**Who needs it and why**
- Operators of optical alignment and test benches must set lenses and instruments in six axes.
- They run the machines daily and repair them in their own workshops.

**Product**
- A six-axis hexapod positioning platform: a platform carried above a fixed base by six legs of changing length.

**Targets**
- Payload: 10 kg on a level base, centre of mass up to 50 mm off the platform's axis.
- Travel, each with the other axes at zero: X and Y ±22.5 mm, Z ±12.5 mm, tilt ±7.5°, turn ±12.5°.
- Speed: 1 mm/s in X, Y and Z.
- Steps of 1 µm, with no lost motion on reversal.
- Holds the payload with the power off, and still knows its position after a stop.
- At most 210 mm high at mid travel, and 9 kg.
- Stays within a 350 mm circle throughout its travel, outside cables apart.
- A clear 35 mm opening through the middle with the platform centred.
- Dry rooms at −10 to 50 °C; IP20.

**Must fit**
- Table: M6 threads on a 25 mm grid.
- Payload plates: six M8 on a 180 mm circle; eight M6 at (±25, ±50) and (±50, ±25) mm; four M4 on a 126 mm circle.
- Existing controller: 24 V DC at up to 5 A by a round two-pin plug; signals by a 78-pin high-density D-sub, which also brings 24 V, 0.2 A that stays on after a stop. It keeps the travel limits on every path.

**Repair**
- The user can replace a failed leg, its cable or a circuit board without dismantling the other legs.

**Making**
- 100 a year, by a precision machine shop.
- The volume carries no dedicated moulds or dies. One fitter builds each machine at a bench.

**Design reasoning**

**What each leg must push, and how far**

1. **Load.** Payload, platform and upper yokes come to about 11 kg, or 108 N. If all of it sits over one pair of legs, each takes 108 / 2 / cos 27.7° = 61 N. At the end of X travel the pair shares unevenly, and one leg takes about 80 N. I rate a leg at 400 N, with short peaks of 600 N, to allow for knocks and hand pushes; the bearings and ball screw must still be checked at that peak.

2. **Geometry.** The lower joints lie on a 122 mm radius, 46° either side of three axes. The upper ones lie 78.5 mm out and 25 mm either side. With 120 mm between the two levels, a leg is 135.6 mm long. Z at −12.5 mm shortens it by 10.9 mm, and X at 22.5 mm lengthens it by 11.8 mm. The hard stops stand at −12.5 and +13.5 mm.

**A long drive in a low machine**

3. **Motor beside the screw.** Gearhead, motor and encoder are 33 + 22 + 2 = 57 mm long. In line with the screw they would raise the platform by 57 × cos 27.7° = 50 mm, to 240 mm, and the limit is 210. I lay the motor 30 mm beside the screw and join them with a toothed belt, which gives 190 mm. The motor lies on the leg's outer, upper side, because the plugs and the opening fill the middle.

4. **Screw and gearing.** A 6 × 1 mm ball screw needs 400 N × 1 mm / 2π = 0.064 N m before losses. The 69:1 gearhead gives 0.1 N m. At 1 mm/s the screw turns at 60 rpm and the motor at 4,140 rpm. A plain screw would hold the load better without power, but its nut either has play or drags, which spoils 1 µm steps. The 512-line encoder gives 512 × 4 × 69 = 141,000 counts per millimetre.

5. **Belt.** The 16-tooth pulleys have a pitch radius of 5.1 mm, so 400 N on the leg pulls the belt with 64 / 5.1 = 12.5 N. The motor slides 1 mm either way in slots to tension it.

6. **Guide.** A size 9 miniature rail stops the nut from turning. Without it, 12° of twist in a leg would change its length by 12/360 mm = 33 µm, unseen by the encoder. Both stops act on the nut's end faces, on the screw's axis, so the guide takes none of that thrust. A picked shim lets the nut place the carriage, so that guide and screw do not fight.

**Joints with no play and no jamming**

7. **Two cardan joints and a swivel.** Ball joints are simpler, but a preloaded ball slides and sticks. Needle bearings roll. Two cardan joints and a slide give only five freedoms, and six such legs would lock the platform. A preloaded double-row bearing under the upper fork adds the sixth.

8. **Pins.** The pins are hardened steel, 4 mm thick. At 600 N each end carries 300 N about 4 mm from its fork: 300 × 4 / 6.28 mm³ = 190 MPa, and they yield above 1,000. Needles are sorted for 2 µm of interference, and thrust washers spread each fork by 0.01 mm.

9. **Leaning forks.** The forks of the foot yokes lean 15° toward the leg, so the joint rests 12.7° off its middle instead of 27.7°. It is then free for about 24° either way, and travel uses about 10°.

**Base, platform and the way through**

10. **Base.** It is a 14 mm aluminium plate, 280 mm across. Its roughly 540 cm³ weigh 1.5 kg; in steel they would weigh 4.2 kg and take the machine past 9 kg. A raised cover houses the distribution board, and its tube keeps the 40 mm opening apart from the electronics.

11. **Platform.** A diameter of 200 mm leaves 6 mm of metal outside the M8 threads. The 70 mm bore lets the leg plugs, 38.4 mm across their ears, come out upward.

**Signals that survive a stop**

12. **Cables.** One 4.5 mm cable leaves each leg 35 mm above its lower joint, where the leg moves little. It loops to a 15-pin plug in the base. No cable reaches the platform.

13. **Boards.** Each leg has a motor board and a switch board, and one board in the base shares out the supply through a fuse for each leg. The controller's unswitched 24 V feeds encoders and switches separately, so a stop cuts only the motors. A long magnet tells which half of the stroke a leg is in, and so the way home.

**Making a hundred**

- Plates, yokes and housings: milled or turned aluminium 6061-T6, nickel plated. This needs fixtures but no dies.
- Joint blocks and pin caps: stainless 420, milled and hardened; the blocks are then ground.
- Carriage: stainless 303, milled, with a ground spigot.
- Threaded rings and cable glands: stainless 303, turned.
- Leg covers: 0.8 mm stainless 304, laser-cut, with five bends. Flat lids are laser-cut too.
- Bought: gear motors, ball screws, rails, bearings, belts, pins and connectors.

**Assembly**

1. Fit needles and pins into the joint blocks.
2. Fit rail, bearings and screw into the housing, drop the belt over the screw's pulley, and add the motor bracket.
3. Screw the nut into the carriage, run it down to the bearings, slide in the shim, and tighten the carriage to the guide.
4. Fit the motor and tension the belt. Add the leg's own yokes, boards, cable and cover, then the joints and their foot yokes.
5. Build the base with its board and connectors.
6. Hold the platform on a post through both openings. Bring in each leg short, screw it down, and run it out onto its upper dowels.
7. Screw the platform down, draw the post out, and plug in the legs.

**Repair**

- Leg: prop the platform, remove four M4 screws, shorten the leg off its dowels, and unplug it. If its motor has failed, take off the cover and turn the screw's pulley by hand.
- Leg boards and motor: four screws free the cover.
- Cable: take off the cover, unplug both ends, undo the gland screw, turn out the thread-locked ferrule with grips, and draw the inner plug out through the keyhole in the spine.
- Distribution board: undo the leg plugs and their jack posts, then take it out through the bottom lid.

**Check against the brief**

- Payload: met by drive and pins, 80 N against 400 N rated. Bearing life is to be tested.
- Travel: met by stroke; the legs use −10.9 to +11.8 mm of −12.5 to +13.5. The plug clearance below is open.
- Speed: not yet shown. At 1 mm/s of the platform no leg needs more than 1 mm/s, but whether the 36 V motors reach 4,140 rpm on 24 V must be worked out.
- 1 µm steps without lost motion: to be tested.
- Holding without power: to be tested. There is no brake; 80 N back-drives the motor with only 80 × 1 / 2π / 69 = 0.18 N mm, which friction must hold; otherwise the motors need brakes.
- Position after a stop: not fully shown. The separate supply must give 6 × 5 V × 0.1 A / 24 V = 0.125 A plus converter losses, against 0.2 A; find those losses.
- Height: met, 190 mm against 210. Mass: met, 8.0 kg against 9.
- Footprint: met. The leg covers reach about 149 mm from the centre at rest and 160 mm at the ends of travel, against 175.
- Opening: met, 40 mm against 35.
- Temperature: to be tested. I estimate 58 °C at the shut-in motor board in a 50 °C room.
- IP20: to be tested with the covers on.
- Table and payload interfaces: met, with 6.6 mm holes on the 25 mm grid and all 18 payload threads. Controller: both connectors are there; their pin assignment is to be settled.
- Supply: met; the main fuse is 2 A, against 5 A.
- Making: met for tooling, with no dies; the one-fitter build is to be tried.
- Repair: met, with conditions. The lower leg screws and the bottom lid are reached from below, so the machine comes off its table, and a payload plate over the upper screws comes off too.

Still open:

- Inside the travel limits a leg's spine clears a plug by an estimated 0.8 mm. Work this out with tolerances, and lower the plugs if it fails. The limit switches guard only each leg's own stroke, so the controller must keep the platform's limits.
- The belt runs round the screw, so changing it means realigning the carriage. That is a job for the maker; the buyer must say if swapping the leg will do.
- The reference has no index pulse to refine it. If homing proves too coarse, the encoders need one.

design.py (build123d, millimetres) builds the pieces and their assembly, and ends with product, the parts list, where each made piece names the folder of its shop programs. Its other words: bodies: what moves as one, the first standing still; joins: how the copies of a body hold; joints: a tree, each at 0 in the pose drawn; stops: copies that meet at the end of a range; loops: pins that close a linkage; couples: gears, screws, belts and cables; cables: drawn only; order: each copy with the way it comes from, and how far; show: about six seconds of the product at work; carries: the load of its use; yearly: how many are made in a year; spec: the ratings, loads, sizes and flows of such a product; drives: what moves each axis; tools: tool points with their payload. Part 1 of 2:

FILE: design.py
"""Six-axis hexapod with folded strut drives."""
import math

from build123d import *


# ---- Threads: pitch, clearance hole, and a socket screw's head (diameter, key)
PITCH = {2: 0.4, 2.5: 0.45, 3: 0.5, 4: 0.7, 6: 1, 8: 1.25}
CORE = {2: 1.6, 2.5: 2.05, 3: 2.5, 4: 3.3, 6: 5, 8: 6.8}
CLEAR = {2: 2.4, 2.5: 2.9, 3: 3.4, 4: 4.5, 6: 6.6}
HEAD = {2: (3.8, 1.5), 2.5: (4.5, 2), 3: (5.5, 2.5), 4: (7, 3)}
LEAD_IN = 0.3
SLIP = 0.04  # off the shaft of a pilot
M2_HOLE_D, M3_HOLE_D = 2.2, 3.2  # close clearance
FINE_PITCH = 1  # of the M8, M10 and M16 threads on the ferrule, the ball nut and the power plug
M3_BLIND = (6, 8)  # depth of thread and of drill

# ---- Kinematics
FOOT_CIRCLE, FOOT_ANGLE = 122, 46  # lower joint centres, either side of three axes
HEAD_SIDE, HEAD_OUT, HEAD_TURN = 25, 78.5, 11  # upper joint centres, and the turn of their yokes
HEIGHT = 190
STROKE = (-12.5, 13.5)  # to the stops; the platform's rated travel takes -10.9 to 11.8

# ---- Base plate; in its own frame the connector points to -y
BASE_D, BASE_T, BASE_FLAT, CONNECTOR_TURN = 280, 14, 127, 120
MOUNT_HOLES = [(side * x, y) for x, y in ((50, -100), (125, 0), (75, 100)) for side in (1, -1)]  # M6 on a 25 mm breadboard grid
MOUNT_BORE_D, MOUNT_BORE_DEPTH = 11, 7
EARTH_AT = (56, -115)  # M4 for the earth lead
WELL_D, REBATE_D, REBATE_DEPTH = 152, 172, 3.5
CHANNEL_W, CHANNEL_END, CHANNEL_R, CHANNEL_DEPTH = 58, 122, 8, 9
BOTTOM_T, BOTTOM_GAP = 1.5, 0.5
APERTURE_D, APERTURE_EDGE, TUBE_D = 40, 0.7, 46
DOME_D, DOME_H, DOME_LAND, DOME_WALL = 184, 9.5, 0.5, 2
DOME_FLAT = 84.5
HOLLOW_D, PILOT_L = 148, 2
DOME_SCREW_CIRCLE, DOME_BLIND, UNDER_BORE = 81, (6, 7.2), (6, 7)
LID_W, LID_T, LID_SCREW = 75, 2, (33.5, -100)
BOX_W, BOX_H, BOX_R, BOX_BACK, BOX_FRONT = 100, 23, 2, 110, 135.5
BOX_ROOM, BOX_ROOM_DEPTH, BOX_ROOM_R = (72, 18), 22.5, 5
BOX_WINDOW, BOX_WINDOW_Y = (52, 8), -117.5
BOX_SCREW = (44, -117)
PANEL_T = 1.5
UNDER_GRIP = 6  # metal under the heads of the screws that hold a yoke
POWER_AT, POWER_THREAD, POWER_HOLE_D = (0, -59), 16, 16.2
POWER_FLAT = 7  # keys the inlet, so that the supply's angled plug points out over the connector box
DATA_POSTS, DATA_CUTOUT = 61.1, (57, 14.5)  # D-sub, shell size 5
SOCKET_POSTS, SOCKET_CUTOUT = 33.3, (27.5, 10.5)  # D-sub, shell size 2 (DA-15)
SOCKET_H, SOCKET_OUT, SOCKET_PITCH = 6.3, 49.5, 18.5
POST_H, POST_TAP = 4.8, 3.8  # with the panels, mated flanges lie 6.8 and 6.3 apart, as IEC 60807-3 asks of these shells
SOCKET_PAIRS = [(90, 4.5), (201, -3), (334, 4)]  # direction of each pair, and its shift sideways
ADAPTER_D, ADAPTER_BORE, ADAPTER_NOTCH, BOARD_T = 146, 50, (28, 46), 1.6
RIBBON_HEADERS = [((way + 43) % 360, 52) for way, _ in SOCKET_PAIRS]  # direction and distance of J8 to J10
RIBBON_RING = 44  # the ribbons' way round the tube
RIBBON_PEGS, POWER_HEADER = (17.675, -1.48), (23, -58)  # Picoflex 26 and Micro-Fit 2, by their pegs

# ---- Platform
PLATFORM_D, PLATFORM_T, PLATFORM_BORE = 200, 12, 70
M8_CIRCLE, M4_CIRCLE, M4_TURN, M4_BLIND = 90, 63, 77, (8, 9.5)
GRID, GRID_TURN = 25, 30
YOKE_BORE_D, YOKE_BORE_EDGE = 8, 0.2

# ---- Cardan joints
PIN_D, LONG_PIN, SHORT_PIN, SHORT_PIN_END = 4, 36, 14, 17
BLOCK_W, BLOCK_T, BLOCK_CORNER = 21, 9.5, 4
NEEDLE_D, NEEDLE_L, THRUST_D, THRUST_T = 7, 6.9, 9, 0.5
NEEDLE_PRELOAD, THRUST_PRELOAD = 0.002, 0.01  # no play: needles are sorted to their pins, and washers picked to spread each fork with about 100 N
FORK_GAP, LEG_W, CLAMP_GAP = BLOCK_W + 2 * THRUST_T - THRUST_PRELOAD, 16, 0.1
CAP_SCREW, CAP_THREAD, CAP_DRILL = (14.1, 5.5), 5, 6.2
CAP_INNER, CAP_R, CAP_H, CAP_END_H, CAP_SLOPE = 11.2, 17.2, 4.3, 1.3, 30
CAP_SEAT_H, CAP_SCALLOP_D, CAP_SCALLOP_Y = 1.7, 6, 6.4
FOOT_D, FOOT_PIN_H, FOOT_LEAN, FOOT_FLOOR = 36, 22, 15, 14
FOOT_SCREWS, FOOT_THREAD, FOOT_DRILL = 27, 7.2, 8.4
DOWEL_D, DOWEL_L, DOWEL_SEAT_D, DOWEL_HOLE_D = 2.5, 10, 2.48, 2.52  # an m6 dowel: tight in the yoke, a slip fit in the plates
CLOCK_AT, CLOCK_SEAT, CLOCK_HOLE = (10, 0), (6, 7), (2.7, 6)  # a second dowel lets a yoke go on one way only, square to the line of its screws
VENT_D, FOOT_VENT = 2, 15

# ---- Strut: origin at the lower joint, z along it, x toward the motor
STRUT_W = 28.2
YOKE_L, YOKE_Z, YOKE_FILLET = 34, (12, 20), 4
YOKE_SCREW, YOKE_SCREW_BORE = (8, 10.3), (5, 3)
SPINE_BACK, SPINE_FRONT, SPINE_TOP, SPINE_TIP_W, SPINE_SHOULDER, SPINE_BEVEL = -28.5, -17.5, 120.5, 16, 110.5, 1.5
DECK_TOP = 28
BOSS_D, BOSS_END = 18, 13.5
THRUST_BEARING, THRUST_Z, THRUST_LIP_D = (4, 12, 4), 18.5, 10
RING_THREAD, RING_PITCH, RING_TAP, RING_L, RING_NOSE_D = 14, 0.75, 3.8, 2.5, 11.6  # the nose clamps the bearings before the ring reaches the thread's run-out
RING_BORE, RING_SLOT = 9.8, (2, 1)
GROOVE_W, GROOVE_FLOOR, GROOVE_R = 20.6, -23, 2.2
RAIL_W, RAIL_H, RAIL_BORE, RAIL_SEAT, RAIL_Z, RAIL_HOLES = 9, 6, (6, 3.5), -24, (62, 120), (69, 89, 109)  # miniature rail, size 9
RAIL_SLOT, RAIL_SLOT_END = (-RAIL_W / 2 - 0.2, RAIL_W / 2), 44  # the rail is pushed against the +y wall, its datum
GUIDE_W, GUIDE_H, GUIDE_L, GUIDE_BODY_L, GUIDE_SCREWS, GUIDE_TAP = 20, 10, 21.5, 11.9, 15, 3  # its short block
GUIDE_Z, SHIM_L, SHIM_T = 91.5, 11, 0.5  # the shim is picked to bring the nut onto the screw's axis
GROOVE_END = GUIDE_Z - GUIDE_L / 2 + STROKE[0] - 1.5  # the block never reaches it
STOP_SCREW = (6.6, 118.5)  # these only keep the block on its rail while the carriage is off
SIDE_SCREW_X, COVER_SCREW_Z, BOARD_SCREW_Z = -20.3, (24.2, 94.7), (47.5, 64.3)
RECESS_FLOOR, RECESS_BACK, RECESS_Z = 10.4, -23, (44.3, 67.3)
CARD_FRONT, CARD_TOP, CARD_STEP, CARD_T = 19, 83.3, -4.5, 1.2
CARD_BOTTOM, SOCKET_T = RECESS_Z[0] + 0.2, 1.9  # low side-entry sockets lie on the boards' outer faces, open to a finger once the cover is off
STRUT_SOCKET, MOTOR_SOCKET, SWITCH_SOCKET = (-6.5, CARD_BOTTOM), (CARD_FRONT, 69), (13.5, CARD_TOP)  # x and z of their mouths
FERRULE_Z, FERRULE_D, FERRULE_L, FERRULE_THREAD, FERRULE_BORE = 35, 9.5, 8.5, 8, 5.3
FERRULE_RELIEF, FERRULE_STUD, FERRULE_TAP = (6.6, 2), 6, 8
KEYHOLE = (3, 15)  # width and rise of the slot that passes the finished cable's inner plug, 19 x 1.9
GLAND_HEAD, GLAND_FLATS = (9, 7.6, 4), (7, 3)
GLAND_THREAD, GLAND_PITCH, GLAND_STUD, GLAND_RELIEF, GLAND_TAP, GLAND_BORE = 7, 0.5, 3.5, (6.3, 1.2), 4.3, 4.8
CABLE_D, GROMMET_D, GROMMET_L, GROMMET_FLOOR = 4.5, 6.6, 4.3, 1  # the gland screw shortens the grommet to 4, which closes its bore by 0.3 on the cable
MOTOR_X, MOTOR_Z, MOTOR_D, MOTOR_PILOT_D, MOTOR_SCREWS = 30, 41, 22, 8, 18
GEARHEAD_L, MOTOR_L, ENCODER_L, SHAFT_D = 33, 22, 2, 4
BRACKET_X, BRACKET_T, BRACKET_POST, BRACKET_GAP, BRACKET_SCREW = 9, 3, 17, 14.5, (13.6, 10.8)
BRACKET_W, BRACKET_NOSE, MOTOR_SHIFT = 27.2, 42, 2
PULLEY_TEETH, PULLEY_D, PULLEY_FLANGE_D, PULLEY_L, BELT_Z, BELT_W, BELT_T, SET_SCREW_Z = 16, 9.68, 13, 11, 6.2, 4, 0.9, 3.6
PULLEY_Z = THRUST_Z + 2 * THRUST_BEARING[2]
STOP_WASHER, END_WASHER = (4.1, 10, 1), (3.1, 7, 1)  # both stops sit on the screw and meet the nut's faces, so the guide takes none of the thrust
NUT_D, NUT_L, NUT_THREAD, NUT_NOSE, NUT_PILOT = 12, 12, 10, 6, 2
SCREW_SHOULDER = PULLEY_Z + PULLEY_L + STOP_WASHER[2]
NUT_Z = SCREW_SHOULDER - STROKE[0] + NUT_L
SCREW_D, SCREW_LEAD, SCREW_Z, SCREW_FLAT, SCREW_BLIND = 6, 1, (15, NUT_Z + NUT_NOSE + STROKE[1]), 1.6, (6, 7.5)
CARRIAGE_BACK, CARRIAGE_FRONT = RAIL_SEAT + GUIDE_H + SHIM_T, 11
CARRIAGE_Z, CARRIAGE_W, CARRIAGE_STEM_W = (NUT_Z - NUT_PILOT, 108.5), 22, 14
CARRIAGE_FLANGE_X, CARRIAGE_FLARE_Z, CARRIAGE_FLARE_R, CARRIAGE_R = -8.5, (80, 87), 7, 3.2  # the guide's screw heads pass 1 behind the boards' edges
CARRIAGE_WAIST, CARRIAGE_WAIST_Z = 8.8, (87.5, 96.5)
CARRIAGE_BORE_D, CARRIAGE_BORE_END, CARRIAGE_TAP, CARRIAGE_DRILL = 7.4, 100, 7.6, 9.5
MAGNET, MAGNET_SEAT, MAGNET_AT = (3, 3), (3.1, 2), (8.2, 66)  # south pole outward
LIMIT_STROKES = (-14, 15)  # where that magnet is over each limit switch; they trip 2.1 to 2.7 sooner
BAR_MAGNET, BAR_SEAT, BAR_AT = (15, 3, 2), (3.1, 1), (-1, 73.5)  # south pole outward
REFERENCE_AT = (BAR_AT[0], BAR_AT[1] - BAR_MAGNET[0] / 2 - 1)  # the bar covers this switch over the whole short half of the stroke, so its level tells the way home
SWIVEL_BEARING, SWIVEL_Z, SHOULDER_D = (10, 19, 7), 114.5, 12.5
SPIGOT_END, SPIGOT_BLIND = SWIVEL_Z + SWIVEL_BEARING[2] - 0.3, (7.5, 9.5)
COLLAR_D, COLLAR_Z, SWIVEL_D, SWIVEL_CONE_Z, SWIVEL_FLOOR, SWIVEL_LIP_D, SWIVEL_FILLET = 27, (109.5, 113.3), 34, 120, 123, 16.5, 3
SWIVEL_THREAD, SWIVEL_PITCH, SWIVEL_RELIEF, SWIVEL_STEP, SWIVEL_RING_BORE = 22, 1, (22.4, 2), 114.8, 16.8
SWIVEL_RING_L = 4.7
SWIVEL_DIP = (9, 0.4)  # clears the platform yoke's caps
SWIVEL_VENT_Z = 119.3  # the cap screws' holes are vented through the cone
WASHER_D, WASHER_T, WASHER_HUB_D, WASHER_H = 12.5, 1, 8, 1.5
COVER_W, COVER_T, COVER_R, COVER_X, COVER_Z = 30, 0.8, 0.8, (-23.4, 44.5), (20.3, 101)
COVER_KNEE, COVER_SLANT, COVER_FLAPS, COVER_SEAM, COVER_CORNER, COVER_WINDOW_D = 35.5, 30, (17.5, 15), 0.3, 2, 4.6
HOOD_W, HOOD_H, HOOD_T, HOOD_EAR, HOOD_SEAM = 26, 48.5, 14.6, 6, 0.3

# ---- Ratings
PAYLOAD_KG, STRUT_SPEED = 10, 1
# Workspace limit, which the controller keeps on every path: these travels, and no strut beyond -10.9 to 11.8. Inside it the spines clear the plug hoods at every corner.
# For this limit the travels are taken at the middle of the platform's underside, whatever pivot point the user sets.
# The limit switches guard only each strut's own stroke: with all six at opposite ends, 34 off centre, a spine would reach a hood.
TRAVEL_XY, TRAVEL_Z, TRAVEL_UV, TRAVEL_W = 22.5, 12.5, 7.5, 12.5
STRUT_FORCE, STRUT_PEAK = 400, 600  # 0.1 N m at the gearhead on a 1 mm lead, less belt and screw losses; the peak is at the bridge's current limit

UP = (Align.CENTER, Align.CENTER, Align.MIN)
DOWN = (Align.CENTER, Align.CENTER, Align.MAX)


def polar(radius, angle):
    return radius * math.cos(math.radians(angle)), radius * math.sin(math.radians(angle))


def corners(x, y):
    return [(x, y), (-x, y), (-x, -y), (x, -y)]


def under(z=0):
    """The face at height z that looks down; x stays x."""
    return Plane((0, 0, z), x_dir=(1, 0, 0), z_dir=(0, 0, -1))


class Strut:
    """The frames of one strut, from its two joint centres."""

    def __init__(self, turn, side):
        about = lambda *v: Vector(*v).rotate(Axis.Z, turn)
        out, across = polar(FOOT_CIRCLE, FOOT_ANGLE)
        self.low = about(side * across, -out, BASE_T + FOOT_PIN_H)
        self.high = about(side * HEAD_SIDE, -HEAD_OUT, HEIGHT - PLATFORM_T - FOOT_PIN_H)
        self.length, self.along = (self.high - self.low).length, (self.high - self.low).normalized()
        level = Vector(-self.along.X, -self.along.Y, 0).normalized()
        self.foot_axis = Vector(0, 0, 1).cross(level)
        self.motor_way = self.foot_axis.cross(self.along)
        cos, sin = polar(1, HEAD_TURN)
        head_level = about(side * cos, -sin, 0)
        self.head_axis = Vector(0, 0, 1).cross(head_level)
        self.swivel_axis = self.head_axis.cross(self.along).normalized()
        self.frame = Plane(self.low, self.motor_way, self.along).location
        self.foot = Plane(self.low - (0, 0, FOOT_PIN_H), level, (0, 0, 1)).location
        self.head = Plane(self.high + (0, 0, FOOT_PIN_H), -head_level, (0, 0, -1)).location
        self.swivel = Plane(self.low, self.swivel_axis, self.along).location
        self.upper_block = Plane(self.high, self.swivel_axis, self.swivel_axis.cross(self.head_axis)).location


STRUTS = [Strut(turn, side) for turn in (0, 120, 240) for side in (-1, 1)]
STRUT_L = STRUTS[0].length
FORK = Pos(0, 0, FOOT_PIN_H) * Rot(0, -FOOT_LEAN, 0)  # in a foot yoke
BASE = Rot(0, 0, CONNECTOR_TURN)
DOME, BOTTOM = BASE * Pos(0, 0, BASE_T), BASE * Pos(0, 0, REBATE_DEPTH - BOTTOM_T)
SOCKETS = [Rot(0, 0, way) * Pos(SOCKET_OUT, shift + side * SOCKET_PITCH / 2) for way, shift in SOCKET_PAIRS for side in (-1, 1)]


def spot(place, x=0, y=0, z=0):
    return (place * Pos(x, y, z)).position


def flat_spots(places, points):
    return [(spot(place, *point).X, spot(place, *point).Y) for place in places for point in points]


FOOT_SCREW_SPOTS = [(0, FOOT_SCREWS / 2), (0, -FOOT_SCREWS / 2)]
FOOT_VENT_SPOTS = [(CAP_SCREW[1], side * CAP_SCREW[0]) for side in (1, -1)]
BASE_DOWELS, BASE_CLOCKS, BASE_YOKE_SCREWS = (flat_spots([s.foot for s in STRUTS], points) for points in ([(0, 0)], [CLOCK_AT], FOOT_SCREW_SPOTS))
PLATFORM_DOWELS, PLATFORM_CLOCKS, PLATFORM_YOKE_SCREWS = (flat_spots([s.head for s in STRUTS], points) for points in ([(0, 0)], [CLOCK_AT], FOOT_SCREW_SPOTS))
DOME_SCREWS = [polar(DOME_SCREW_CIRCLE, 60 * k) for k in range(6)]
BOTTOM_SCREWS = [polar(DOME_SCREW_CIRCLE, 45 + 90 * k) for k in range(4)]
LID_SCREWS, BOX_SCREWS = ([(x, y), (-x, y)] for x, y in (LID_SCREW, BOX_SCREW))
SOCKET_POST_SPOTS = [(SOCKET_POSTS / 2, 0), (-SOCKET_POSTS / 2, 0)]
M8_HOLES = [polar(M8_CIRCLE, 30 + 60 * k) for k in range(6)]
M6_HOLES = flat_spots([Rot(0, 0, GRID_TURN)], corners(GRID, 2 * GRID) + corners(2 * GRID, GRID))
M4_HOLES = [polar(M4_CIRCLE, M4_TURN + 90 * k) for k in range(4)]


# ---- Features that many pieces share; each works at the current locations
def lead_in(d, size=LEAD_IN):
    Cone(d / 2 - 0.4, d / 2 + size, size + 0.4, align=DOWN, mode=Mode.SUBTRACT)


def bore(d, depth):
    Cylinder(d / 2, depth, align=DOWN, mode=Mode.SUBTRACT)


def tapped(d, thread, drilled):
    bore(d, thread)
    bore(CORE[d], drilled)


def d_outline(length, width, corner=2.5):
    """A D-sub's outline: its ends lean 10 degrees, and its long side is +y."""
    with BuildSketch(mode=Mode.PRIVATE) as outline:
        Trapezoid(length + 0.8, width, 80, rotation=180)
        fillet(outline.vertices(), corner)
    return outline.sketch


def power_cut_out():
    with BuildSketch(mode=Mode.PRIVATE) as outline:
        Circle(POWER_HOLE_D / 2)
        split(bisect_by=Plane.XZ.offset(POWER_FLAT + 0.1), keep=Keep.BOTTOM)
        fillet(outline.vertices().group_by(Axis.Y)[0], GROOVE_R)
    return outline.sketch


def fork_seats(place, thread=CAP_THREAD, drilled=CAP_DRILL):
    """The half-round pin seats of a fork with its legs on x, the lead-ins for the thrust washers, and the tapped holes for the caps."""
    with Locations(place):
        Cylinder(PIN_D / 2, FOOT_D + 2, rotation=(0, 90, 0), mode=Mode.SUBTRACT)
        with Locations([(side * FORK_GAP / 2, 0, -CLAMP_GAP) for side in (1, -1)]):
            Box(LEAD_IN * math.sqrt(2), LEG_W + 2, LEAD_IN * math.sqrt(2), rotation=(0, 45, 0), mode=Mode.SUBTRACT)
        with Locations([(x, y, -CLAMP_GAP) for x, y in corners(*CAP_SCREW)]):
            tapped(2, thread, drilled)


# ---- Base
def make_base_plate():
    with BuildPart() as base:
        with BuildSketch():
            Circle(BASE_D / 2)
            split(bisect_by=Plane.XZ.offset(BASE_FLAT), keep=Keep.BOTTOM)
        extrude(amount=BASE_T)
        top = Plane.XY.offset(BASE_T)
        with Locations(top):  # the well
            bore(WELL_D, BASE_T)
            lead_in(WELL_D)
        with BuildSketch(top):  # the ribbons' channel
            with Locations((0, -CHANNEL_END / 2)):
                RectangleRounded(CHANNEL_W, CHANNEL_END, CHANNEL_R)
        extrude(amount=-CHANNEL_DEPTH, mode=Mode.SUBTRACT)
        with Locations(under()):  # takes the bottom lid
            bore(REBATE_D, REBATE_DEPTH)
        with Locations([Pos(x, y, REBATE_DEPTH) * Rot(180, 0, 0) for x, y in BOTTOM_SCREWS]):
            tapped(3, *M3_BLIND)
        with Locations(top):
            with Locations(MOUNT_HOLES):
                CounterBoreHole(CLEAR[6] / 2, MOUNT_BORE_D / 2, MOUNT_BORE_DEPTH)
                lead_in(MOUNT_BORE_D)
            with Locations(BASE_DOWELS):
                bore(DOWEL_HOLE_D, BASE_T)
                lead_in(DOWEL_D)
            with Locations(BASE_CLOCKS):
                bore(*CLOCK_HOLE)
                lead_in(CLOCK_HOLE[0])
            with Locations(LID_SCREWS):
                tapped(3, *M3_BLIND)
            with Locations(EARTH_AT):
                tapped(4, *M4_BLIND)
                lead_in(4)
        with Locations([Pos(x, y) * Rot(180, 0, 0) for x, y in BASE_YOKE_SCREWS]):
            CounterBoreHole(CLEAR[4] / 2, YOKE_BORE_D / 2, BASE_T - UNDER_GRIP)
        with Locations([Pos(x, y) * Rot(180, 0, 0) for x, y in DOME_SCREWS + BOX_SCREWS]):
            CounterBoreHole(CLEAR[3] / 2, UNDER_BORE[0] / 2, UNDER_BORE[1])
    return base.part


def make_bottom_lid():  # the adapter board and its fuse come out this way
    with BuildPart() as lid:
        with BuildSketch():
            Circle(REBATE_D / 2 - BOTTOM_GAP)
            Circle(TUBE_D / 2 + BOTTOM_GAP, mode=Mode.SUBTRACT)
            with Locations(BOTTOM_SCREWS):
                Circle(CLEAR[3] / 2, mode=Mode.SUBTRACT)
        extrude(amount=BOTTOM_T)
    return lid.part


def make_raised_cover():
    rim, crown, tube_end = DOME_D / 2, DOME_D / 2 - (DOME_H - DOME_LAND), LEAD_IN - BASE_T
    ceiling, tube, pilot = DOME_H - DOME_WALL, TUBE_D / 2, (WELL_D - 2 * SLIP) / 2
    with BuildPart() as cover:
        with BuildSketch(Plane.XZ):
            Polygon((APERTURE_D / 2, tube_end), (tube - LEAD_IN, tube_end), (tube, tube_end + LEAD_IN), (tube, ceiling),
                    (HOLLOW_D / 2, ceiling), (HOLLOW_D / 2, -PILOT_L), (pilot - LEAD_IN, -PILOT_L), (pilot, LEAD_IN - PILOT_L), (pilot, 0),
                    (rim, 0), (rim, DOME_LAND), (crown, DOME_H), (APERTURE_D / 2 + APERTURE_EDGE, DOME_H), (APERTURE_D / 2, DOME_H - APERTURE_EDGE), align=None)
        revolve(axis=Axis.Z)
        with BuildSketch(Plane.YZ):  # the ramp down to the channel lid
            Polygon((-rim - 1, -1), (-DOME_FLAT, -1), (-DOME_FLAT, LID_T), (DOME_H - LID_T - DOME_FLAT, DOME_H), (-rim - 1, DOME_H), align=None)
        extrude(amount=rim, both=True, mode=Mode.SUBTRACT)
        with BuildSketch(Plane.XY.offset(DOME_H)):
            with Locations(SOCKETS):
                add(d_outline(*SOCKET_CUTOUT))
                with Locations(SOCKET_POST_SPOTS):
                    Circle(M3_HOLE_D / 2)
            with Locations(POWER_AT):
                add(power_cut_out())
        extrude(amount=-DOME_WALL, mode=Mode.SUBTRACT)
        with Locations([Pos(x, y) * Rot(180, 0, 0) for x, y in DOME_SCREWS]):
            tapped(3, *DOME_BLIND)
    return cover.part


LID_Y = (-BOX_BACK + 0.3, -DOME_FLAT - 0.3)


def make_channel_lid():
    with BuildPart() as lid:
        with BuildSketch():
            with Locations((0, sum(LID_Y) / 2)):
                RectangleRounded(LID_W, LID_Y[1] - LID_Y[0], 1)
            with Locations(LID_SCREWS):
                Circle(CLEAR[3] / 2, mode=Mode.SUBTRACT)
        extrude(amount=LID_T)
    return lid.part


def make_connector_box():
    front = Plane((0, -BOX_FRONT, BOX_H / 2), x_dir=(1, 0, 0), z_dir=(0, -1, 0))
    with BuildPart() as box:
        with BuildSketch(front):
            RectangleRounded(BOX_W, BOX_H, BOX_R)
        extrude(amount=BOX_BACK - BOX_FRONT)
        with BuildSketch(front):
            RectangleRounded(*BOX_ROOM, BOX_ROOM_R)
        extrude(amount=-BOX_ROOM_DEPTH, mode=Mode.SUBTRACT)
        with BuildSketch():  # the data ribbons come up from the channel
            with Locations((0, BOX_WINDOW_Y)):
                SlotOverall(*BOX_WINDOW)
        extrude(amount=BOX_H / 2, mode=Mode.SUBTRACT)
        with Locations(front):
            with Locations((BOX_SCREW[0], 0), (-BOX_SCREW[0], 0)):
                tapped(3, *M3_BLIND)
        with Locations([Pos(x, y) * Rot(180, 0, 0) for x, y in BOX_SCREWS]):
            tapped(3, *M3_BLIND)
    return box.part


def make_connector_plate():
    with BuildPart() as plate:
        with BuildSketch():
            RectangleRounded(BOX_W, BOX_H, BOX_R)
            add(d_outline(*DATA_CUTOUT), mode=Mode.SUBTRACT)
            with GridLocations(DATA_POSTS, 0, 2, 1):
                Circle(M3_HOLE_D / 2, mode=Mode.SUBTRACT)
            with GridLocations(2 * BOX_SCREW[0], 0, 2, 1):
                Circle(CLEAR[3] / 2, mode=Mode.SUBTRACT)
        extrude(amount=PANEL_T)
    return plate.part


def make_adapter_board():
    with BuildPart() as board:
        with BuildSketch():
            Circle(ADAPTER_D / 2)
            Circle(ADAPTER_BORE / 2, mode=Mode.SUBTRACT)
            with Locations((0, -ADAPTER_NOTCH[1] - ADAPTER_D / 4)):
                RectangleRounded(ADAPTER_NOTCH[0], ADAPTER_D / 2, 3, mode=Mode.SUBTRACT)
            with Locations(flat_spots(SOCKETS, SOCKET_POST_SPOTS)):  # the sockets' board locks
                Circle(M3_HOLE_D / 2, mode=Mode.SUBTRACT)
            with Locations([Rot(0, 0, way) * Pos(out + side * RIBBON_PEGS[0], RIBBON_PEGS[1]) for way, out in RIBBON_HEADERS for side in (1, -1)]):
                Circle(1.5 / 2, mode=Mode.SUBTRACT)
            with Locations(POWER_HEADER):
                Circle(3 / 2, mode=Mode.SUBTRACT)
        extrude(amount=BOARD_T)
    return board.part


# ---- Platform
def make_platform():
    with BuildPart() as platform:
        with BuildSketch():
            Circle(PLATFORM_D / 2)
            Circle(PLATFORM_BORE / 2, mode=Mode.SUBTRACT)
        extrude(amount=PLATFORM_T)
        chamfer(platform.edges().filter_by(GeomType.CIRCLE), LEAD_IN)
        with Locations(Plane.XY.offset(PLATFORM_T)):
            for d, holes in ((8, M8_HOLES), (6, M6_HOLES), (DOWEL_HOLE_D, PLATFORM_DOWELS)):
                with Locations(holes):
                    bore(d, PLATFORM_T)
                    lead_in(d)
            with Locations(M4_HOLES):
                tapped(4, *M4_BLIND)
                lead_in(4)
            with Locations(PLATFORM_YOKE_SCREWS):
                CounterBoreHole(CLEAR[4] / 2, YOKE_BORE_D / 2, PLATFORM_T - UNDER_GRIP)
                lead_in(YOKE_BORE_D, YOKE_BORE_EDGE)
        with Locations([Pos(x, y) * Rot(180, 0, 0) for x, y in PLATFORM_DOWELS]):
            lead_in(DOWEL_D)
        with Locations([Pos(x, y) * Rot(180, 0, 0) for x, y in PLATFORM_CLOCKS]):
            bore(*CLOCK_HOLE)
            lead_in(CLOCK_HOLE[0])
    return platform.part


# ---- Cardan joints
def make_foot_yoke():
    fork = Plane(FORK)
    with BuildPart() as yoke:
        Cylinder(FOOT_D / 2, FOOT_PIN_H + 4, align=UP)
        split(bisect_by=fork.offset(-CLAMP_GAP), keep=Keep.BOTTOM)
        with BuildSketch(fork.offset(-FOOT_FLOOR)):
            Rectangle(2 * FOOT_D, 2 * FOOT_D)
            Rectangle(LEG_W, 2 * FOOT_D, mode=Mode.SUBTRACT)
            Rectangle(LEG_W, FORK_GAP)
        extrude(amount=FOOT_PIN_H, mode=Mode.SUBTRACT)
        fork_seats(FORK * Rot(0, 0, 90))
        with Locations(under()):
            with Locations(FOOT_SCREW_SPOTS):
                tapped(4, FOOT_THREAD, FOOT_DRILL)
            bore(DOWEL_SEAT_D, FOOT_PIN_H)
            lead_in(DOWEL_D)
            with Locations(CLOCK_AT):
                bore(DOWEL_SEAT_D, CLOCK_SEAT[0])
                bore(DOWEL_D - 0.1, CLOCK_SEAT[1])
                lead_in(DOWEL_D)
        with Locations([FORK * Pos(x, y) for x, y in FOOT_VENT_SPOTS]):  # two cap screws' holes run on as vents, and open in the rim
            bore(CORE[2], FOOT_VENT)
            with Locations((0, 0, -FOOT_VENT)):
                bore(VENT_D, FOOT_PIN_H)
    return yoke.part


def make_pin_cap():
    crest = LEG_W / 2 - (CAP_H - CAP_END_H) / math.tan(math.radians(CAP_SLOPE))
    with BuildPart() as cap:
        with BuildSketch(Plane.YZ.offset(CAP_INNER)):
            Polygon((-LEG_W / 2, CLAMP_GAP), (LEG_W / 2, CLAMP_GAP), (LEG_W / 2, CAP_END_H), (crest, CAP_H), (-crest, CAP_H), (-LEG_W / 2, CAP_END_H), align=None)
            Circle(PIN_D / 2, mode=Mode.SUBTRACT)
        extrude(amount=CAP_R)
        Cylinder(CAP_R, 2 * CAP_H + 2, mode=Mode.INTERSECT)
        with Locations([(CAP_SCREW[0], side * CAP_SCALLOP_Y, CAP_H) for side in (1, -1)]):
            bore(CAP_SCALLOP_D, CAP_H - CAP_SEAT_H)
        with Locations([(CAP_SCREW[0], side * CAP_SCREW[1], CAP_H) for side in (1, -1)]):
            bore(M2_HOLE_D, CAP_H)
    return cap.part


def make_joint_block():
    with BuildPart() as block:
        with BuildSketch() as outline:
            Rectangle(BLOCK_W, BLOCK_W)
            chamfer(outline.vertices(), BLOCK_CORNER)
        extrude(amount=BLOCK_T / 2, both=True)
        with Locations([Rot(0, 0, 90 * k) * Rot(0, 90, 0) * Pos(0, 0, BLOCK_W / 2) for k in range(4)]):
            bore(NEEDLE_D, BLOCK_W / 2)
            lead_in(NEEDLE_D)
    return block.part


def make_lower_yoke():
    with BuildPart() as yoke:
        with BuildSketch(Plane.YZ) as side:
            with Locations((0, YOKE_Z[0])):
                Rectangle(STRUT_W, YOKE_Z[1] - YOKE_Z[0], align=(Align.CENTER, Align.MIN))
            with Locations((0, CLAMP_GAP)):
                Rectangle(LEG_W, YOKE_Z[0], align=(Align.CENTER, Align.MIN))
            fillet([v for v in side.vertices() if abs(v.Y - YOKE_Z[0]) < 0.01 and abs(v.X) < LEG_W / 2 + 0.01], YOKE_FILLET)
        extrude(amount=YOKE_L / 2, both=True)
        Box(FORK_GAP, STRUT_W, YOKE_Z[0], align=UP, mode=Mode.SUBTRACT)
        fork_seats(Rot(180, 0, 0))
        with Locations((0, 0, YOKE_Z[1])):  # takes the housing's boss
            bore(BOSS_D, YOKE_Z[1])
            lead_in(BOSS_D)
        with Locations(under(YOKE_Z[0])):
            with Locations(corners(*YOKE_SCREW)):
                bore(CLEAR[2.5], YOKE_Z[1] - YOKE_Z[0])
                bore(*YOKE_SCREW_BORE)
    return yoke.part


SWIVEL_PROFILE_BORE = [(SWIVEL_LIP_D / 2, SWIVEL_FLOOR + 1), (SWIVEL_LIP_D / 2, SWIVEL_Z + SWIVEL_BEARING[2]), (SWIVEL_BEARING[1] / 2, SWIVEL_Z + SWIVEL_BEARING[2]),
                       (SWIVEL_BEARING[1] / 2, SWIVEL_STEP + LEAD_IN), (SWIVEL_BEARING[1] / 2 + LEAD_IN, SWIVEL_STEP), (SWIVEL_RELIEF[0] / 2, SWIVEL_STEP),
                       (SWIVEL_RELIEF[0] / 2, SWIVEL_STEP - SWIVEL_RELIEF[1]), (SWIVEL_THREAD / 2, SWIVEL_STEP - SWIVEL_RELIEF[1]), (SWIVEL_THREAD / 2, COLLAR_Z[0])]


def make_swivel_yoke():
    top = STRUT_L - CLAMP_GAP
    with BuildPart() as yoke:
        with BuildSketch(Plane.XZ):
            Polygon(*SWIVEL_PROFILE_BORE, (COLLAR_D / 2, COLLAR_Z[0]), (COLLAR_D / 2, COLLAR_Z[1]), (SWIVEL_D / 2, SWIVEL_CONE_Z), (SWIVEL_D / 2, top), (SWIVEL_LIP_D / 2, top), align=None)
        revolve(axis=Axis.Z)
        with BuildSketch(Plane.YZ) as cheeks:
            with Locations([(side * (LEG_W + SWIVEL_D) / 2, SWIVEL_FLOOR + SWIVEL_D / 2) for side in (1, -1)]):
                RectangleRounded(SWIVEL_D, SWIVEL_D, SWIVEL_FILLET)
        extrude(amount=SWIVEL_D, both=True, mode=Mode.SUBTRACT)
        with Locations((0, 0, SWIVEL_FLOOR)):
            Box(FORK_GAP, SWIVEL_D, SWIVEL_D, align=UP, mode=Mode.SUBTRACT)
            Box(SWIVEL_DIP[0], 2 * SWIVEL_D, 2 * SWIVEL_DIP[1], mode=Mode.SUBTRACT)
        fork_seats(Pos(0, 0, STRUT_L), drilled=top - SWIVEL_VENT_Z)
        with Locations([(x, y, SWIVEL_VENT_Z) for x, y in corners(*CAP_SCREW)]):
            bore(VENT_D, SWIVEL_VENT_Z - COLLAR_Z[0])
    return yoke.part


def make_swivel_ring():
    with BuildPart() as ring:
        Cylinder(SWIVEL_THREAD / 2, SWIVEL_RING_L, align=UP)
        Hole(SWIVEL_RING_BORE / 2)
        Box(SWIVEL_THREAD + 2, *RING_SLOT, align=UP, mode=Mode.SUBTRACT)
    return ring.part


def make_swivel_washer():
    with BuildPart() as washer:
        Cylinder(WASHER_D / 2, WASHER_T, align=UP)
        Cylinder(WASHER_HUB_D / 2, WASHER_H, align=UP)
        Hole(CLEAR[4] / 2)
    return washer.part


# ---- Strut
SPINE_OUTLINE = [(-STRUT_W / 2, YOKE_Z[1]), (STRUT_W / 2, YOKE_Z[1]), (STRUT_W / 2, SPINE_SHOULDER), (SPINE_TIP_W / 2, SPINE_TOP), (-SPINE_TIP_W / 2, SPINE_TOP), (-STRUT_W / 2, SPINE_SHOULDER)]
BRACKET_SCREWS = [(BRACKET_SCREW[0], side * BRACKET_SCREW[1]) for side in (1, -1)]
STOP_SCREWS = [(side * STOP_SCREW[0], STOP_SCREW[1]) for side in (1, -1)]


def flank(side, y):
    """The strut's side at distance y from its middle; on both sides x is x and y is the strut's z, up to the sign."""
    return Plane((0, side * y, 0), x_dir=(1, 0, 0), z_dir=(0, side, 0))


def make_strut_housing():
    with BuildPart() as housing:
        with BuildSketch(Plane.YZ.offset(SPINE_BACK)):
            Polygon(*SPINE_OUTLINE, align=None)
        extrude(amount=SPINE_FRONT - SPINE_BACK)
        with BuildSketch(Plane.XZ):  # the tip's back is bevelled
            Polygon((SPINE_BACK, SPINE_SHOULDER), (SPINE_BACK + SPINE_BEVEL, SPINE_TOP), (SPINE_BACK, SPINE_TOP), align=None)
        extrude(amount=STRUT_W, both=True, mode=Mode.SUBTRACT)
        with BuildSketch(Plane.XY.offset(YOKE_Z[1])):  # the deck
            with Locations((SPINE_BACK, 0)):
                Rectangle(YOKE_L / 2 - SPINE_BACK, STRUT_W, align=(Align.MIN, Align.CENTER))
        extrude(amount=DECK_TOP - YOKE_Z[1])
        with Locations((0, 0, BOSS_END)):  # pilot for the lower yoke
            Cylinder((BOSS_D - SLIP) / 2, YOKE_Z[1] - BOSS_END, align=UP)
        chamfer(housing.edges().sort_by(Axis.Z)[0], LEAD_IN)
        with Locations(under(BOSS_END)):  # seat of the screw's bearings
            bore(RING_THREAD, RING_TAP)
            bore(RING_THREAD - RING_PITCH, THRUST_Z - BOSS_END)
            bore(THRUST_BEARING[1], PULLEY_Z - BOSS_END)
            bore(THRUST_LIP_D, DECK_TOP - BOSS_END)
        with Locations(under(THRUST_Z)):
            lead_in(THRUST_BEARING[1])
        with Locations(under(YOKE_Z[1])):
            with Locations(corners(*YOKE_SCREW) + BRACKET_SCREWS):
                bore(2.5, DECK_TOP - YOKE_Z[1])
        for floor, (left, right), end in ((GROOVE_FLOOR, (-GROOVE_W / 2, GROOVE_W / 2), GROOVE_END), (RAIL_SEAT, RAIL_SLOT, RAIL_SLOT_END)):
            with BuildSketch(Plane.YZ.offset(floor)):
                with Locations((left, end)):
                    RectangleRounded(right - left, SPINE_TOP, GROOVE_R, align=(Align.MIN, Align.MIN))
            extrude(amount=SPINE_FRONT - floor, mode=Mode.SUBTRACT)
        with Locations(Plane.YZ.offset(GROOVE_FLOOR)):
            for d, holes in ((3, [(0, z) for z in RAIL_HOLES]), (2, STOP_SCREWS)):
                with Locations(holes):
                    bore(d, GROOVE_FLOOR - SPINE_BACK)
        with Locations(Pos(SPINE_BACK, 0, FERRULE_Z) * Rot(0, -90, 0)):  # the cable's way in
            bore(FERRULE_THREAD, FERRULE_TAP)
            bore(FERRULE_THREAD - FINE_PITCH, SPINE_FRONT - SPINE_BACK)
        with BuildSketch(Plane.YZ.offset(SPINE_BACK)):
            with Locations((0, FERRULE_Z + KEYHOLE[1] / 2)):
                SlotCenterToCenter(KEYHOLE[1], KEYHOLE[0], rotation=90)
        extrude(amount=SPINE_FRONT - SPINE_BACK, mode=Mode.SUBTRACT)
        for side in (1, -1):
            with BuildSketch(flank(side, RECESS_FLOOR)):  # takes a board
                with Locations((RECESS_BACK, -side * sum(RECESS_Z) / 2)):
                    RectangleRounded(20, RECESS_Z[1] - RECESS_Z[0], GROOVE_R, align=(Align.MIN, Align.CENTER))
            extrude(amount=STRUT_W / 2 - RECESS_FLOOR, mode=Mode.SUBTRACT)
            with Locations(flank(side, STRUT_W / 2)):
                with Locations([(SIDE_SCREW_X, -side * z) for z in BOARD_SCREW_Z]):
                    bore(2, (STRUT_W - RAIL_W) / 2)
                with Locations((SIDE_SCREW_X, -side * COVER_SCREW_Z[1])):
                    bore(2, (STRUT_W - GROOVE_W) / 2)
                with Locations((SIDE_SCREW_X, -side * COVER_SCREW_Z[0])):
                    tapped(2, CAP_THREAD, CAP_DRILL)
    return housing.part


def make_bearing_ring():
    with BuildPart() as ring:
        Cylinder(RING_THREAD / 2, RING_L, align=UP)
        Cylinder(RING_NOSE_D / 2, THRUST_Z - BOSS_END, align=UP)
        Hole(RING_BORE / 2)
        Box(RING_THREAD + 2, *RING_SLOT, align=UP, mode=Mode.SUBTRACT)
    return ring.part


def make_motor_bracket():
    with BuildPart() as bracket:
        with BuildSketch(Plane.XY.offset(DECK_TOP)) as outline:
            with Locations((BRACKET_X, 0)):
                Rectangle(BRACKET_NOSE - BRACKET_X, BRACKET_W, align=(Align.MIN, Align.CENTER))
            fillet(outline.vertices().group_by(Axis.X)[-1], MOTOR_D / 2)
        extrude(amount=MOTOR_Z - DECK_TOP)
        with BuildSketch(Plane.XY.offset(DECK_TOP)):  # room for the belt and the pulley
            Rectangle(2 * MOTOR_X, BRACKET_GAP, align=(Align.MIN, Align.CENTER))
            with Locations((BRACKET_POST, 0)):
                Rectangle(MOTOR_X, STRUT_W, align=(Align.MIN, Align.CENTER))
        extrude(amount=MOTOR_Z - BRACKET_T - DECK_TOP, mode=Mode.SUBTRACT)
        with Locations([(x, y, MOTOR_Z) for x, y in BRACKET_SCREWS]):
            bore(CLEAR[2.5], MOTOR_Z - DECK_TOP)
        with BuildSketch(Plane.XY.offset(MOTOR_Z)):  # the motor slides in these to tension the belt
            with Locations((MOTOR_X, 0)):
                SlotCenterToCenter(MOTOR_SHIFT, MOTOR_PILOT_D + 2 * SLIP)
                with GridLocations(0, MOTOR_SCREWS, 1, 2):
                    SlotCenterToCenter(MOTOR_SHIFT, M2_HOLE_D)
        extrude(amount=-BRACKET_T, mode=Mode.SUBTRACT)
        chamfer(max(bracket.faces().sort_by(Axis.Z)[-1].inner_wires(), key=lambda wire: wire.length).edges(), LEAD_IN)
    return bracket.part


def carriage_outline():
    half = [(CARRIAGE_STEM_W / 2, CARRIAGE_Z[0]), (CARRIAGE_STEM_W / 2, CARRIAGE_FLARE_Z[0]), (CARRIAGE_W / 2, CARRIAGE_FLARE_Z[1]), (CARRIAGE_W / 2, CARRIAGE_Z[1])]
    with BuildSketch(mode=Mode.PRIVATE) as outline:
        Polygon(*half, *[(-y, z) for y, z in half[::-1]], align=None)
        fillet(outline.vertices().group_by(Axis.Y)[1], CARRIAGE_FLARE_R)
    return outline.sketch


def make_carriage():
    low, high = CARRIAGE_WAIST_Z
    with BuildPart() as carriage:
        extrude(Plane.YZ.offset(CARRIAGE_BACK) * carriage_outline(), amount=CARRIAGE_FRONT - CARRIAGE_BACK)
        with BuildSketch(Plane.YZ.offset(CARRIAGE_FLANGE_X)):  # room for the boards and the guide's screws
            with Locations([(side * (CARRIAGE_STEM_W + CARRIAGE_W) / 2, GUIDE_Z) for side in (1, -1)]):
                Rectangle(CARRIAGE_W, GUIDE_Z - CARRIAGE_Z[0], align=(Align.CENTER, Align.MAX))
            with Locations([(side * (CARRIAGE_WAIST + CARRIAGE_W) / 2, (low + high) / 2) for side in (1, -1)]):
                RectangleRounded(CARRIAGE_W, high - low, CARRIAGE_R)
        extrude(amount=CARRIAGE_FRONT - CARRIAGE_FLANGE_X, mode=Mode.SUBTRACT)
        with Locations(Plane.YZ.offset(CARRIAGE_FLANGE_X)):
            with Locations((GUIDE_SCREWS / 2, GUIDE_Z), (-GUIDE_SCREWS / 2, GUIDE_Z)):
                bore(CLEAR[3], CARRIAGE_FLANGE_X - CARRIAGE_BACK)
        with Locations((0, 0, CARRIAGE_Z[1])):  # spigot for the swivel bearing
            Cylinder(SHOULDER_D / 2, SWIVEL_Z - CARRIAGE_Z[1], align=UP)
            Cylinder(SWIVEL_BEARING[0] / 2, SPIGOT_END - CARRIAGE_Z[1], align=UP)
        chamfer(carriage.edges().sort_by(Axis.Z)[-1], LEAD_IN)
        with Locations((0, 0, SPIGOT_END)):
            tapped(4, *SPIGOT_BLIND)
        with Locations(under(CARRIAGE_Z[0])):  # H7 pilot for the ball nut's body
            bore(NUT_D, NUT_PILOT)
            lead_in(NUT_D)
        with Locations(under(NUT_Z)):  # takes the nut's thread and the screw's end
            bore(NUT_THREAD, CARRIAGE_TAP)
            bore(NUT_THREAD - FINE_PITCH, CARRIAGE_DRILL)
            bore(CARRIAGE_BORE_D, CARRIAGE_BORE_END - NUT_Z)
        with Locations(flank(1, CARRIAGE_STEM_W / 2)):
            with Locations((MAGNET_AT[0], -MAGNET_AT[1])):
                bore(*MAGNET_SEAT)
        with BuildSketch(flank(1, CARRIAGE_STEM_W / 2)):
            with Locations((BAR_AT[0], -BAR_AT[1])):
                SlotCenterToCenter(BAR_MAGNET[0], BAR_SEAT[0], rotation=90)
        extrude(amount=-BAR_SEAT[1], mode=Mode.SUBTRACT)
    return carriage.part


def make_guide_shim():
    with BuildPart() as shim:
        with BuildSketch():
            RectangleRounded(CARRIAGE_W, SHIM_L, 1)
            with GridLocations(GUIDE_SCREWS, 0, 2, 1):
                Circle(CLEAR[3] / 2, mode=Mode.SUBTRACT)
        extrude(amount=SHIM_T)
    return shim.part


def make_ferrule():
    with BuildPart() as ferrule:
        Cylinder(FERRULE_D / 2, FERRULE_L, align=UP)
        Cylinder(FERRULE_RELIEF[0] / 2, FERRULE_RELIEF[1], align=DOWN)  # thread relief
        with Locations((0, 0, -FERRULE_RELIEF[1])):
            Cylinder(FERRULE_THREAD / 2, FERRULE_STUD - FERRULE_RELIEF[1], align=DOWN)
        Hole(FERRULE_BORE / 2)
        with Locations((0, 0, FERRULE_L)):  # takes the grommet and the gland screw
            bore(GLAND_THREAD, GLAND_TAP)
            bore(GLAND_THREAD - GLAND_PITCH, FERRULE_L - GROMMET_FLOOR)
    return ferrule.part


def make_gland_screw():
    foot_d, tip_d, head_l = GLAND_HEAD
    with BuildPart() as gland:
        Cone(foot_d / 2, tip_d / 2, head_l, align=UP)
        with Locations([(0, side * (GLAND_FLATS[0] + foot_d) / 2, head_l) for side in (1, -1)]):
            Box(foot_d, foot_d, GLAND_FLATS[1], align=DOWN, mode=Mode.SUBTRACT)
        Cylinder(GLAND_RELIEF[0] / 2, GLAND_RELIEF[1], align=DOWN)  # thread relief
        with Locations((0, 0, -GLAND_RELIEF[1])):
            Cylinder(GLAND_THREAD / 2, GLAND_STUD - GLAND_RELIEF[1], align=DOWN)
        Hole(GLAND_BORE / 2)
        with Locations((0, 0, head_l)):  # spares the cable's jacket
            lead_in(GLAND_BORE)
    return gland.part


COVER_NECK = 0.8  # from a bend to where its flap widens
COVER_RELIEF_X = COVER_X[1] - COVER_R - COVER_T - COVER_NECK

def make_strut_cover():
    back, nose = COVER_X
    low, high = COVER_Z
    outer, slant = COVER_R + COVER_T, math.radians(COVER_SLANT)
    toe = nose - (COVER_KNEE - low) * math.tan(slant)
    flat_z = (COVER_KNEE + outer * math.tan(slant / 2), high - outer)
    with BuildPart() as cover:
        with BuildSketch(Plane.XZ) as band:  # the narrow side with its flaps
            with BuildLine():
                FilletPolyline((COVER_FLAPS[1], high), (nose, high), (nose, COVER_KNEE), (toe, low), (COVER_FLAPS[0], low), radius=outer)
                inner_knee = (nose - COVER_T, COVER_KNEE + COVER_T * math.tan(slant / 2))
                inner_toe = (toe - COVER_T * math.tan((math.pi / 2 - slant) / 2), low + COVER_T)
                FilletPolyline((COVER_FLAPS[1], high - COVER_T), (nose - COVER_T, high - COVER_T), inner_knee, inner_toe, (COVER_FLAPS[0], low + COVER_T), radius=COVER_R)
                Line((COVER_FLAPS[1], high), (COVER_FLAPS[1], high - COVER_T))
                Line((COVER_FLAPS[0], low), (COVER_FLAPS[0], low + COVER_T))
            make_face()
        extrude(amount=COVER_W / 2 - COVER_T - COVER_SEAM, both=True)
        with BuildSketch(Plane.XZ):  # corner reliefs: the flaps widen only past their bends
            neck = Pos(nose, COVER_KNEE) * Rot(0, 0, -COVER_SLANT) * Pos(0, -outer * math.tan(slant / 2) - COVER_NECK)
            Polygon(*flat_spots([neck], [(-2, 0), (2, 0)]), (nose + 1, high + 1), (COVER_RELIEF_X, high + 1), (COVER_RELIEF_X, COVER_KNEE), align=None)
        with Locations((0, COVER_W / 2 - outer, 0), (0, outer - COVER_W / 2 - COVER_W, 0)):
            add(extrude(amount=-COVER_W, mode=Mode.PRIVATE), mode=Mode.SUBTRACT)
        with BuildSketch(Plane.XY.offset(flat_z[0])):  # the two long bends
            with Locations([Pos(nose - outer, side * (COVER_W / 2 - outer)) * Rot(0, 0, 0 if side > 0 else -90) for side in (1, -1)]):
                with BuildSketch(mode=Mode.PRIVATE) as bend:
                    Circle(outer)
                    Circle(COVER_R, mode=Mode.SUBTRACT)
                    Rectangle(outer, outer, align=(Align.MIN, Align.MIN), mode=Mode.INTERSECT)
                add(bend.sketch_local)
        extrude(amount=flat_z[1] - flat_z[0])
        for y in (COVER_W / 2 - COVER_T, -COVER_W / 2):
            with BuildSketch(Plane.XZ.offset(y)) as side:
                Polygon((back, low), (toe, low), (nose - outer, COVER_KNEE - outer / math.tan(slant)), (nose - outer, high), (back, high), align=None)
                fillet(side.vertices().group_by(Axis.X)[0].sort_by(Axis.Y)[-1], COVER_CORNER)
                with Locations([(SIDE_SCREW_X, z) for z in COVER_SCREW_Z]):
                    Circle(CLEAR[2] / 2, mode=Mode.SUBTRACT)
                with Locations((SIDE_SCREW_X, BOARD_SCREW_Z[1])):
                    Circle(COVER_WINDOW_D / 2, mode=Mode.SUBTRACT)
            extrude(amount=COVER_T)
    return cover.part


CARD_OUTLINE = [(RECESS_BACK + 0.2, CARD_BOTTOM), (CARD_FRONT, CARD_BOTTOM), (CARD_FRONT, CARD_TOP), (CARD_STEP, CARD_TOP), (CARD_STEP, RECESS_Z[1] - 0.2), (RECESS_BACK + 0.2, RECESS_Z[1] - 0.2)]


def strut_card(hand):
    """A strut's board, parts up; hand -1 is the one for the other side."""
    with BuildPart() as card:
        with BuildSketch() as outline:
            Polygon(*[(hand * x, z) for x, z in CARD_OUTLINE][::hand], align=None)
            fillet(outline.vertices(), GROOVE_R)
            with Locations([(hand * SIDE_SCREW_X, z) for z in BOARD_SCREW_Z]):
                Circle(M2_HOLE_D / 2, mode=Mode.SUBTRACT)
        extrude(amount=CARD_T)
    return card.part


def make_switch_board():
    return strut_card(1)


def make_pwm_board():
    return strut_card(-1)


# ---- Bought parts, by their outer and mounting sizes; balls, gear trains, rotors, the D-subs' contacts and the belt's teeth are left out
def socket_screw(d, length):
    with BuildPart() as screw:
        Cylinder(HEAD[d][0] / 2, d, align=UP)
        chamfer(screw.edges().sort_by(Axis.Z)[-1], d / 10)
        Cylinder(d / 2, length, align=DOWN)
        with BuildSketch(Plane.XY.offset(d)):
            RegularPolygon(HEAD[d][1] / 2, 6, major_radius=False)
        extrude(amount=-0.55 * d, mode=Mode.SUBTRACT)
    return screw.part


def button_screw():
    with BuildPart() as screw:
        Cylinder(5.7 / 2, 0.4, align=UP)
        with Locations((0, 0, 0.4)):
            Cone(5.7 / 2, 1.4, 1.25, align=UP)
        Cylinder(3 / 2, 6, align=DOWN)
        with BuildSketch(Plane.XY.offset(1.65)):
            RegularPolygon(1, 6, major_radius=False)
        extrude(amount=-1.1, mode=Mode.SUBTRACT)
    return screw.part


def set_screw():
    with BuildPart() as screw:
        Cylinder(2.5 / 2, 3, align=DOWN)
        chamfer(screw.edges().sort_by(Axis.Z)[0], 0.3)
        with BuildSketch():
            RegularPolygon(1.3 / 2, 6, major_radius=False)
        extrude(amount=-1.2, mode=Mode.SUBTRACT)
    return screw.part


def pin(d, length):
    with BuildPart() as part:
        Cylinder(d / 2, length, align=UP)
        chamfer(part.edges().filter_by(GeomType.CIRCLE), 0.25)
    return part.part


def make_needle_set():
    with BuildPart() as needles:
        Cylinder(THRUST_D / 2, THRUST_T, align=UP)
        Cylinder(NEEDLE_D / 2, NEEDLE_L, align=DOWN)
        Hole((PIN_D - NEEDLE_PRELOAD) / 2)
    return needles.part


def inner_ring(sizes, land):
    with BuildPart() as ring:
        Cylinder(land / 2, sizes[2], align=UP)
        Hole(sizes[0] / 2)
    return ring.part


def outer_ring(sizes, land, shield):
    with BuildPart() as ring:
        Cylinder(sizes[1] / 2, sizes[2], align=UP)
        Hole(land / 2 + 0.05)
        with Locations(Plane.XY.offset(sizes[2]), under()):
            bore(shield, 0.3)
    return ring.part


def make_guide_rail():
    with BuildPart() as rail:
        with BuildSketch(Plane.XY.offset(RAIL_Z[0])):
            Rectangle(RAIL_H, RAIL_W, align=(Align.MIN, Align.CENTER))
            with Locations((4, RAIL_W / 2), (4, -RAIL_W / 2)):
                Circle(0.8, mode=Mode.SUBTRACT)
        extrude(amount=RAIL_Z[1] - RAIL_Z[0])
        with Locations(Plane.YZ.offset(RAIL_H)):
            with Locations([(0, z) for z in RAIL_HOLES]):
                CounterBoreHole(3.5 / 2, RAIL_BORE[0] / 2, RAIL_BORE[1])
    return rail.part


def make_guide_block():
    with BuildPart() as block:
        with Locations((2, 0, 0)):
            Box(GUIDE_H - 2, GUIDE_W, GUIDE_BODY_L, align=(Align.MIN, Align.CENTER, Align.CENTER))
            Box(GUIDE_H - 2.3, GUIDE_W - 0.4, GUIDE_L, align=(Align.MIN, Align.CENTER, Align.CENTER))
        with BuildSketch():
            Rectangle(RAIL_H + 0.3, RAIL_W + 0.08, align=(Align.MIN, Align.CENTER))
            with Locations((4, RAIL_W / 2), (4, -RAIL_W / 2)):
                Circle(0.76, mode=Mode.SUBTRACT)
        extrude(amount=GUIDE_L, both=True, mode=Mode.SUBTRACT)
        with Locations(Plane.YZ.offset(GUIDE_H)):
            with GridLocations(GUIDE_SCREWS, 0, 2, 1):
                tapped(3, GUIDE_TAP, GUIDE_TAP + 1)
    return block.part


def make_ball_screw():
    with BuildPart() as screw:
        with Locations((0, 0, SCREW_Z[0])):
            Cylinder(SHAFT_D / 2, SCREW_Z[1] - SCREW_Z[0], align=UP)
        with Locations((0, 0, SCREW_Z[1])):
            Cylinder(SCREW_D / 2, SCREW_Z[1] - SCREW_SHOULDER, align=DOWN)
            tapped(3, *SCREW_BLIND)
        with Locations((0, SCREW_FLAT, PULLEY_Z + SET_SCREW_Z)):
            Box(SHAFT_D, 1, 4, align=(Align.CENTER, Align.MIN, Align.CENTER), mode=Mode.SUBTRACT)
    return screw.part


def make_ball_nut():
    with BuildPart() as nut:
        Cylinder((NUT_D - 0.01) / 2, NUT_L, align=DOWN)  # ground to g6
        Cylinder(NUT_THREAD / 2, NUT_NOSE, align=UP)
        Hole(SCREW_D / 2 + 0.05)
        with Locations((0, NUT_D / 2, -NUT_L), (0, -NUT_D / 2, -NUT_L)):
            Box(NUT_D, 1, 4, align=UP, mode=Mode.SUBTRACT)
    return nut.part


def make_locknut():
    with BuildPart() as nut:
        Cylinder(7.5 / 2, 3, align=DOWN)
        Hole(SHAFT_D / 2)
        with Locations((0, 0, -3)):
            Box(8, 1, 0.8, align=UP, mode=Mode.SUBTRACT)
    return nut.part


def plain_ring(bore_d, d, thickness):
    with BuildPart() as ring:
        Cylinder(d / 2, thickness, align=UP)
        Hole(bore_d / 2)
    return ring.part


def timing_pulley(flanged):
    teeth_z = BELT_Z - 0.25
    with BuildPart() as pulley:
        Cylinder(3, PULLEY_L, align=UP)
        with Locations((0, 0, 1.8)):
            Cylinder(5, teeth_z - 1.8, align=UP)
        if flanged:
            with Locations((0, 0, teeth_z - 0.55), (0, 0, PULLEY_L - 0.55)):
                Cylinder(PULLEY_FLANGE_D / 2, 0.55, align=UP)
        with BuildSketch(Plane.XY.offset(teeth_z)):
            Circle(PULLEY_D / 2)
            with PolarLocations(PULLEY_D / 2 - 0.15, PULLEY_TEETH):
                Circle(0.6, mode=Mode.SUBTRACT)
        extrude(amount=BELT_W + 0.5)
        Hole(SHAFT_D / 2)
        with Locations(Plane((0, 5, SET_SCREW_Z), x_dir=(1, 0, 0), z_dir=(0, 1, 0))):
            bore(2.5, 5)
    return pulley.part


def make_pulley():
    return timing_pulley(True)


def make_motor_pulley():  # it slides into the belt; the screw's pulley guides that
    return timing_pulley(False)


def make_belt():
    with BuildPart() as belt:
        with BuildSketch():
            with Locations((MOTOR_X / 2, 0)):
                SlotCenterToCenter(MOTOR_X, PULLEY_D + 2 * BELT_T)
                SlotCenterToCenter(MOTOR_X, PULLEY_D, mode=Mode.SUBTRACT)
        extrude(amount=BELT_W)
    return belt.part


def make_gearhead():
    with BuildPart() as gearhead:
        Cylinder(MOTOR_D / 2, GEARHEAD_L, align=UP)
        chamfer(gearhead.edges().filter_by(GeomType.CIRCLE), LEAD_IN)
        Cylinder((MOTOR_PILOT_D - SLIP) / 2, 2, align=DOWN)
        with Locations(under(-2)):
            bore(SHAFT_D + 0.06, 10)
        with Locations(under()):
            with GridLocations(0, MOTOR_SCREWS, 1, 2):
                bore(2, 4)
    return gearhead.part


def make_gearhead_shaft():
    with BuildPart() as shaft:
        with Locations((0, 0, 7.95)):
            Cylinder(SHAFT_D / 2, 7.95 + MOTOR_Z - PULLEY_Z - 1, align=DOWN)
        with Locations((0, SCREW_FLAT, PULLEY_Z + SET_SCREW_Z - MOTOR_Z + 2)):
            Box(SHAFT_D, 1, 6, align=(Align.CENTER, Align.MIN, Align.MAX), mode=Mode.SUBTRACT)
    return shaft.part


def make_motor():
    with BuildPart() as motor:
        Cylinder(MOTOR_D / 2, MOTOR_L, align=UP)
        chamfer(motor.edges().filter_by(GeomType.CIRCLE), LEAD_IN)
    return motor.part


def make_encoder():
    with BuildPart() as encoder:
        Cylinder(8, ENCODER_L, align=UP)
        Box(10, 8, ENCODER_L - 0.4, align=(Align.MAX, Align.CENTER, Align.MIN))
    return encoder.part


def make_strut_socket():
    """D-sub DA-15 socket; z = 0 is the flange's face, behind the panel."""
    with BuildPart() as socket:
        with BuildSketch():
            RectangleRounded(39.2, 12.5, 1)
        extrude(amount=-1)
        Box(27, 10.5, SOCKET_H, align=DOWN)
        extrude(d_outline(24.6, 7.8), amount=6.2)
        with Locations(SOCKET_POST_SPOTS):
            Cylinder(2.6, SOCKET_H, align=DOWN)
            bore(3, 5)
    return socket.part


def make_jack_post():
    with BuildPart() as post:
        with BuildSketch():
            RegularPolygon(4.8 / 2, 6, major_radius=False, rotation=30)
        extrude(amount=POST_H)
        Cylinder(3 / 2, 6, align=DOWN)
        with Locations((0, 0, POST_H)):
            bore(3, POST_TAP)
    return post.part
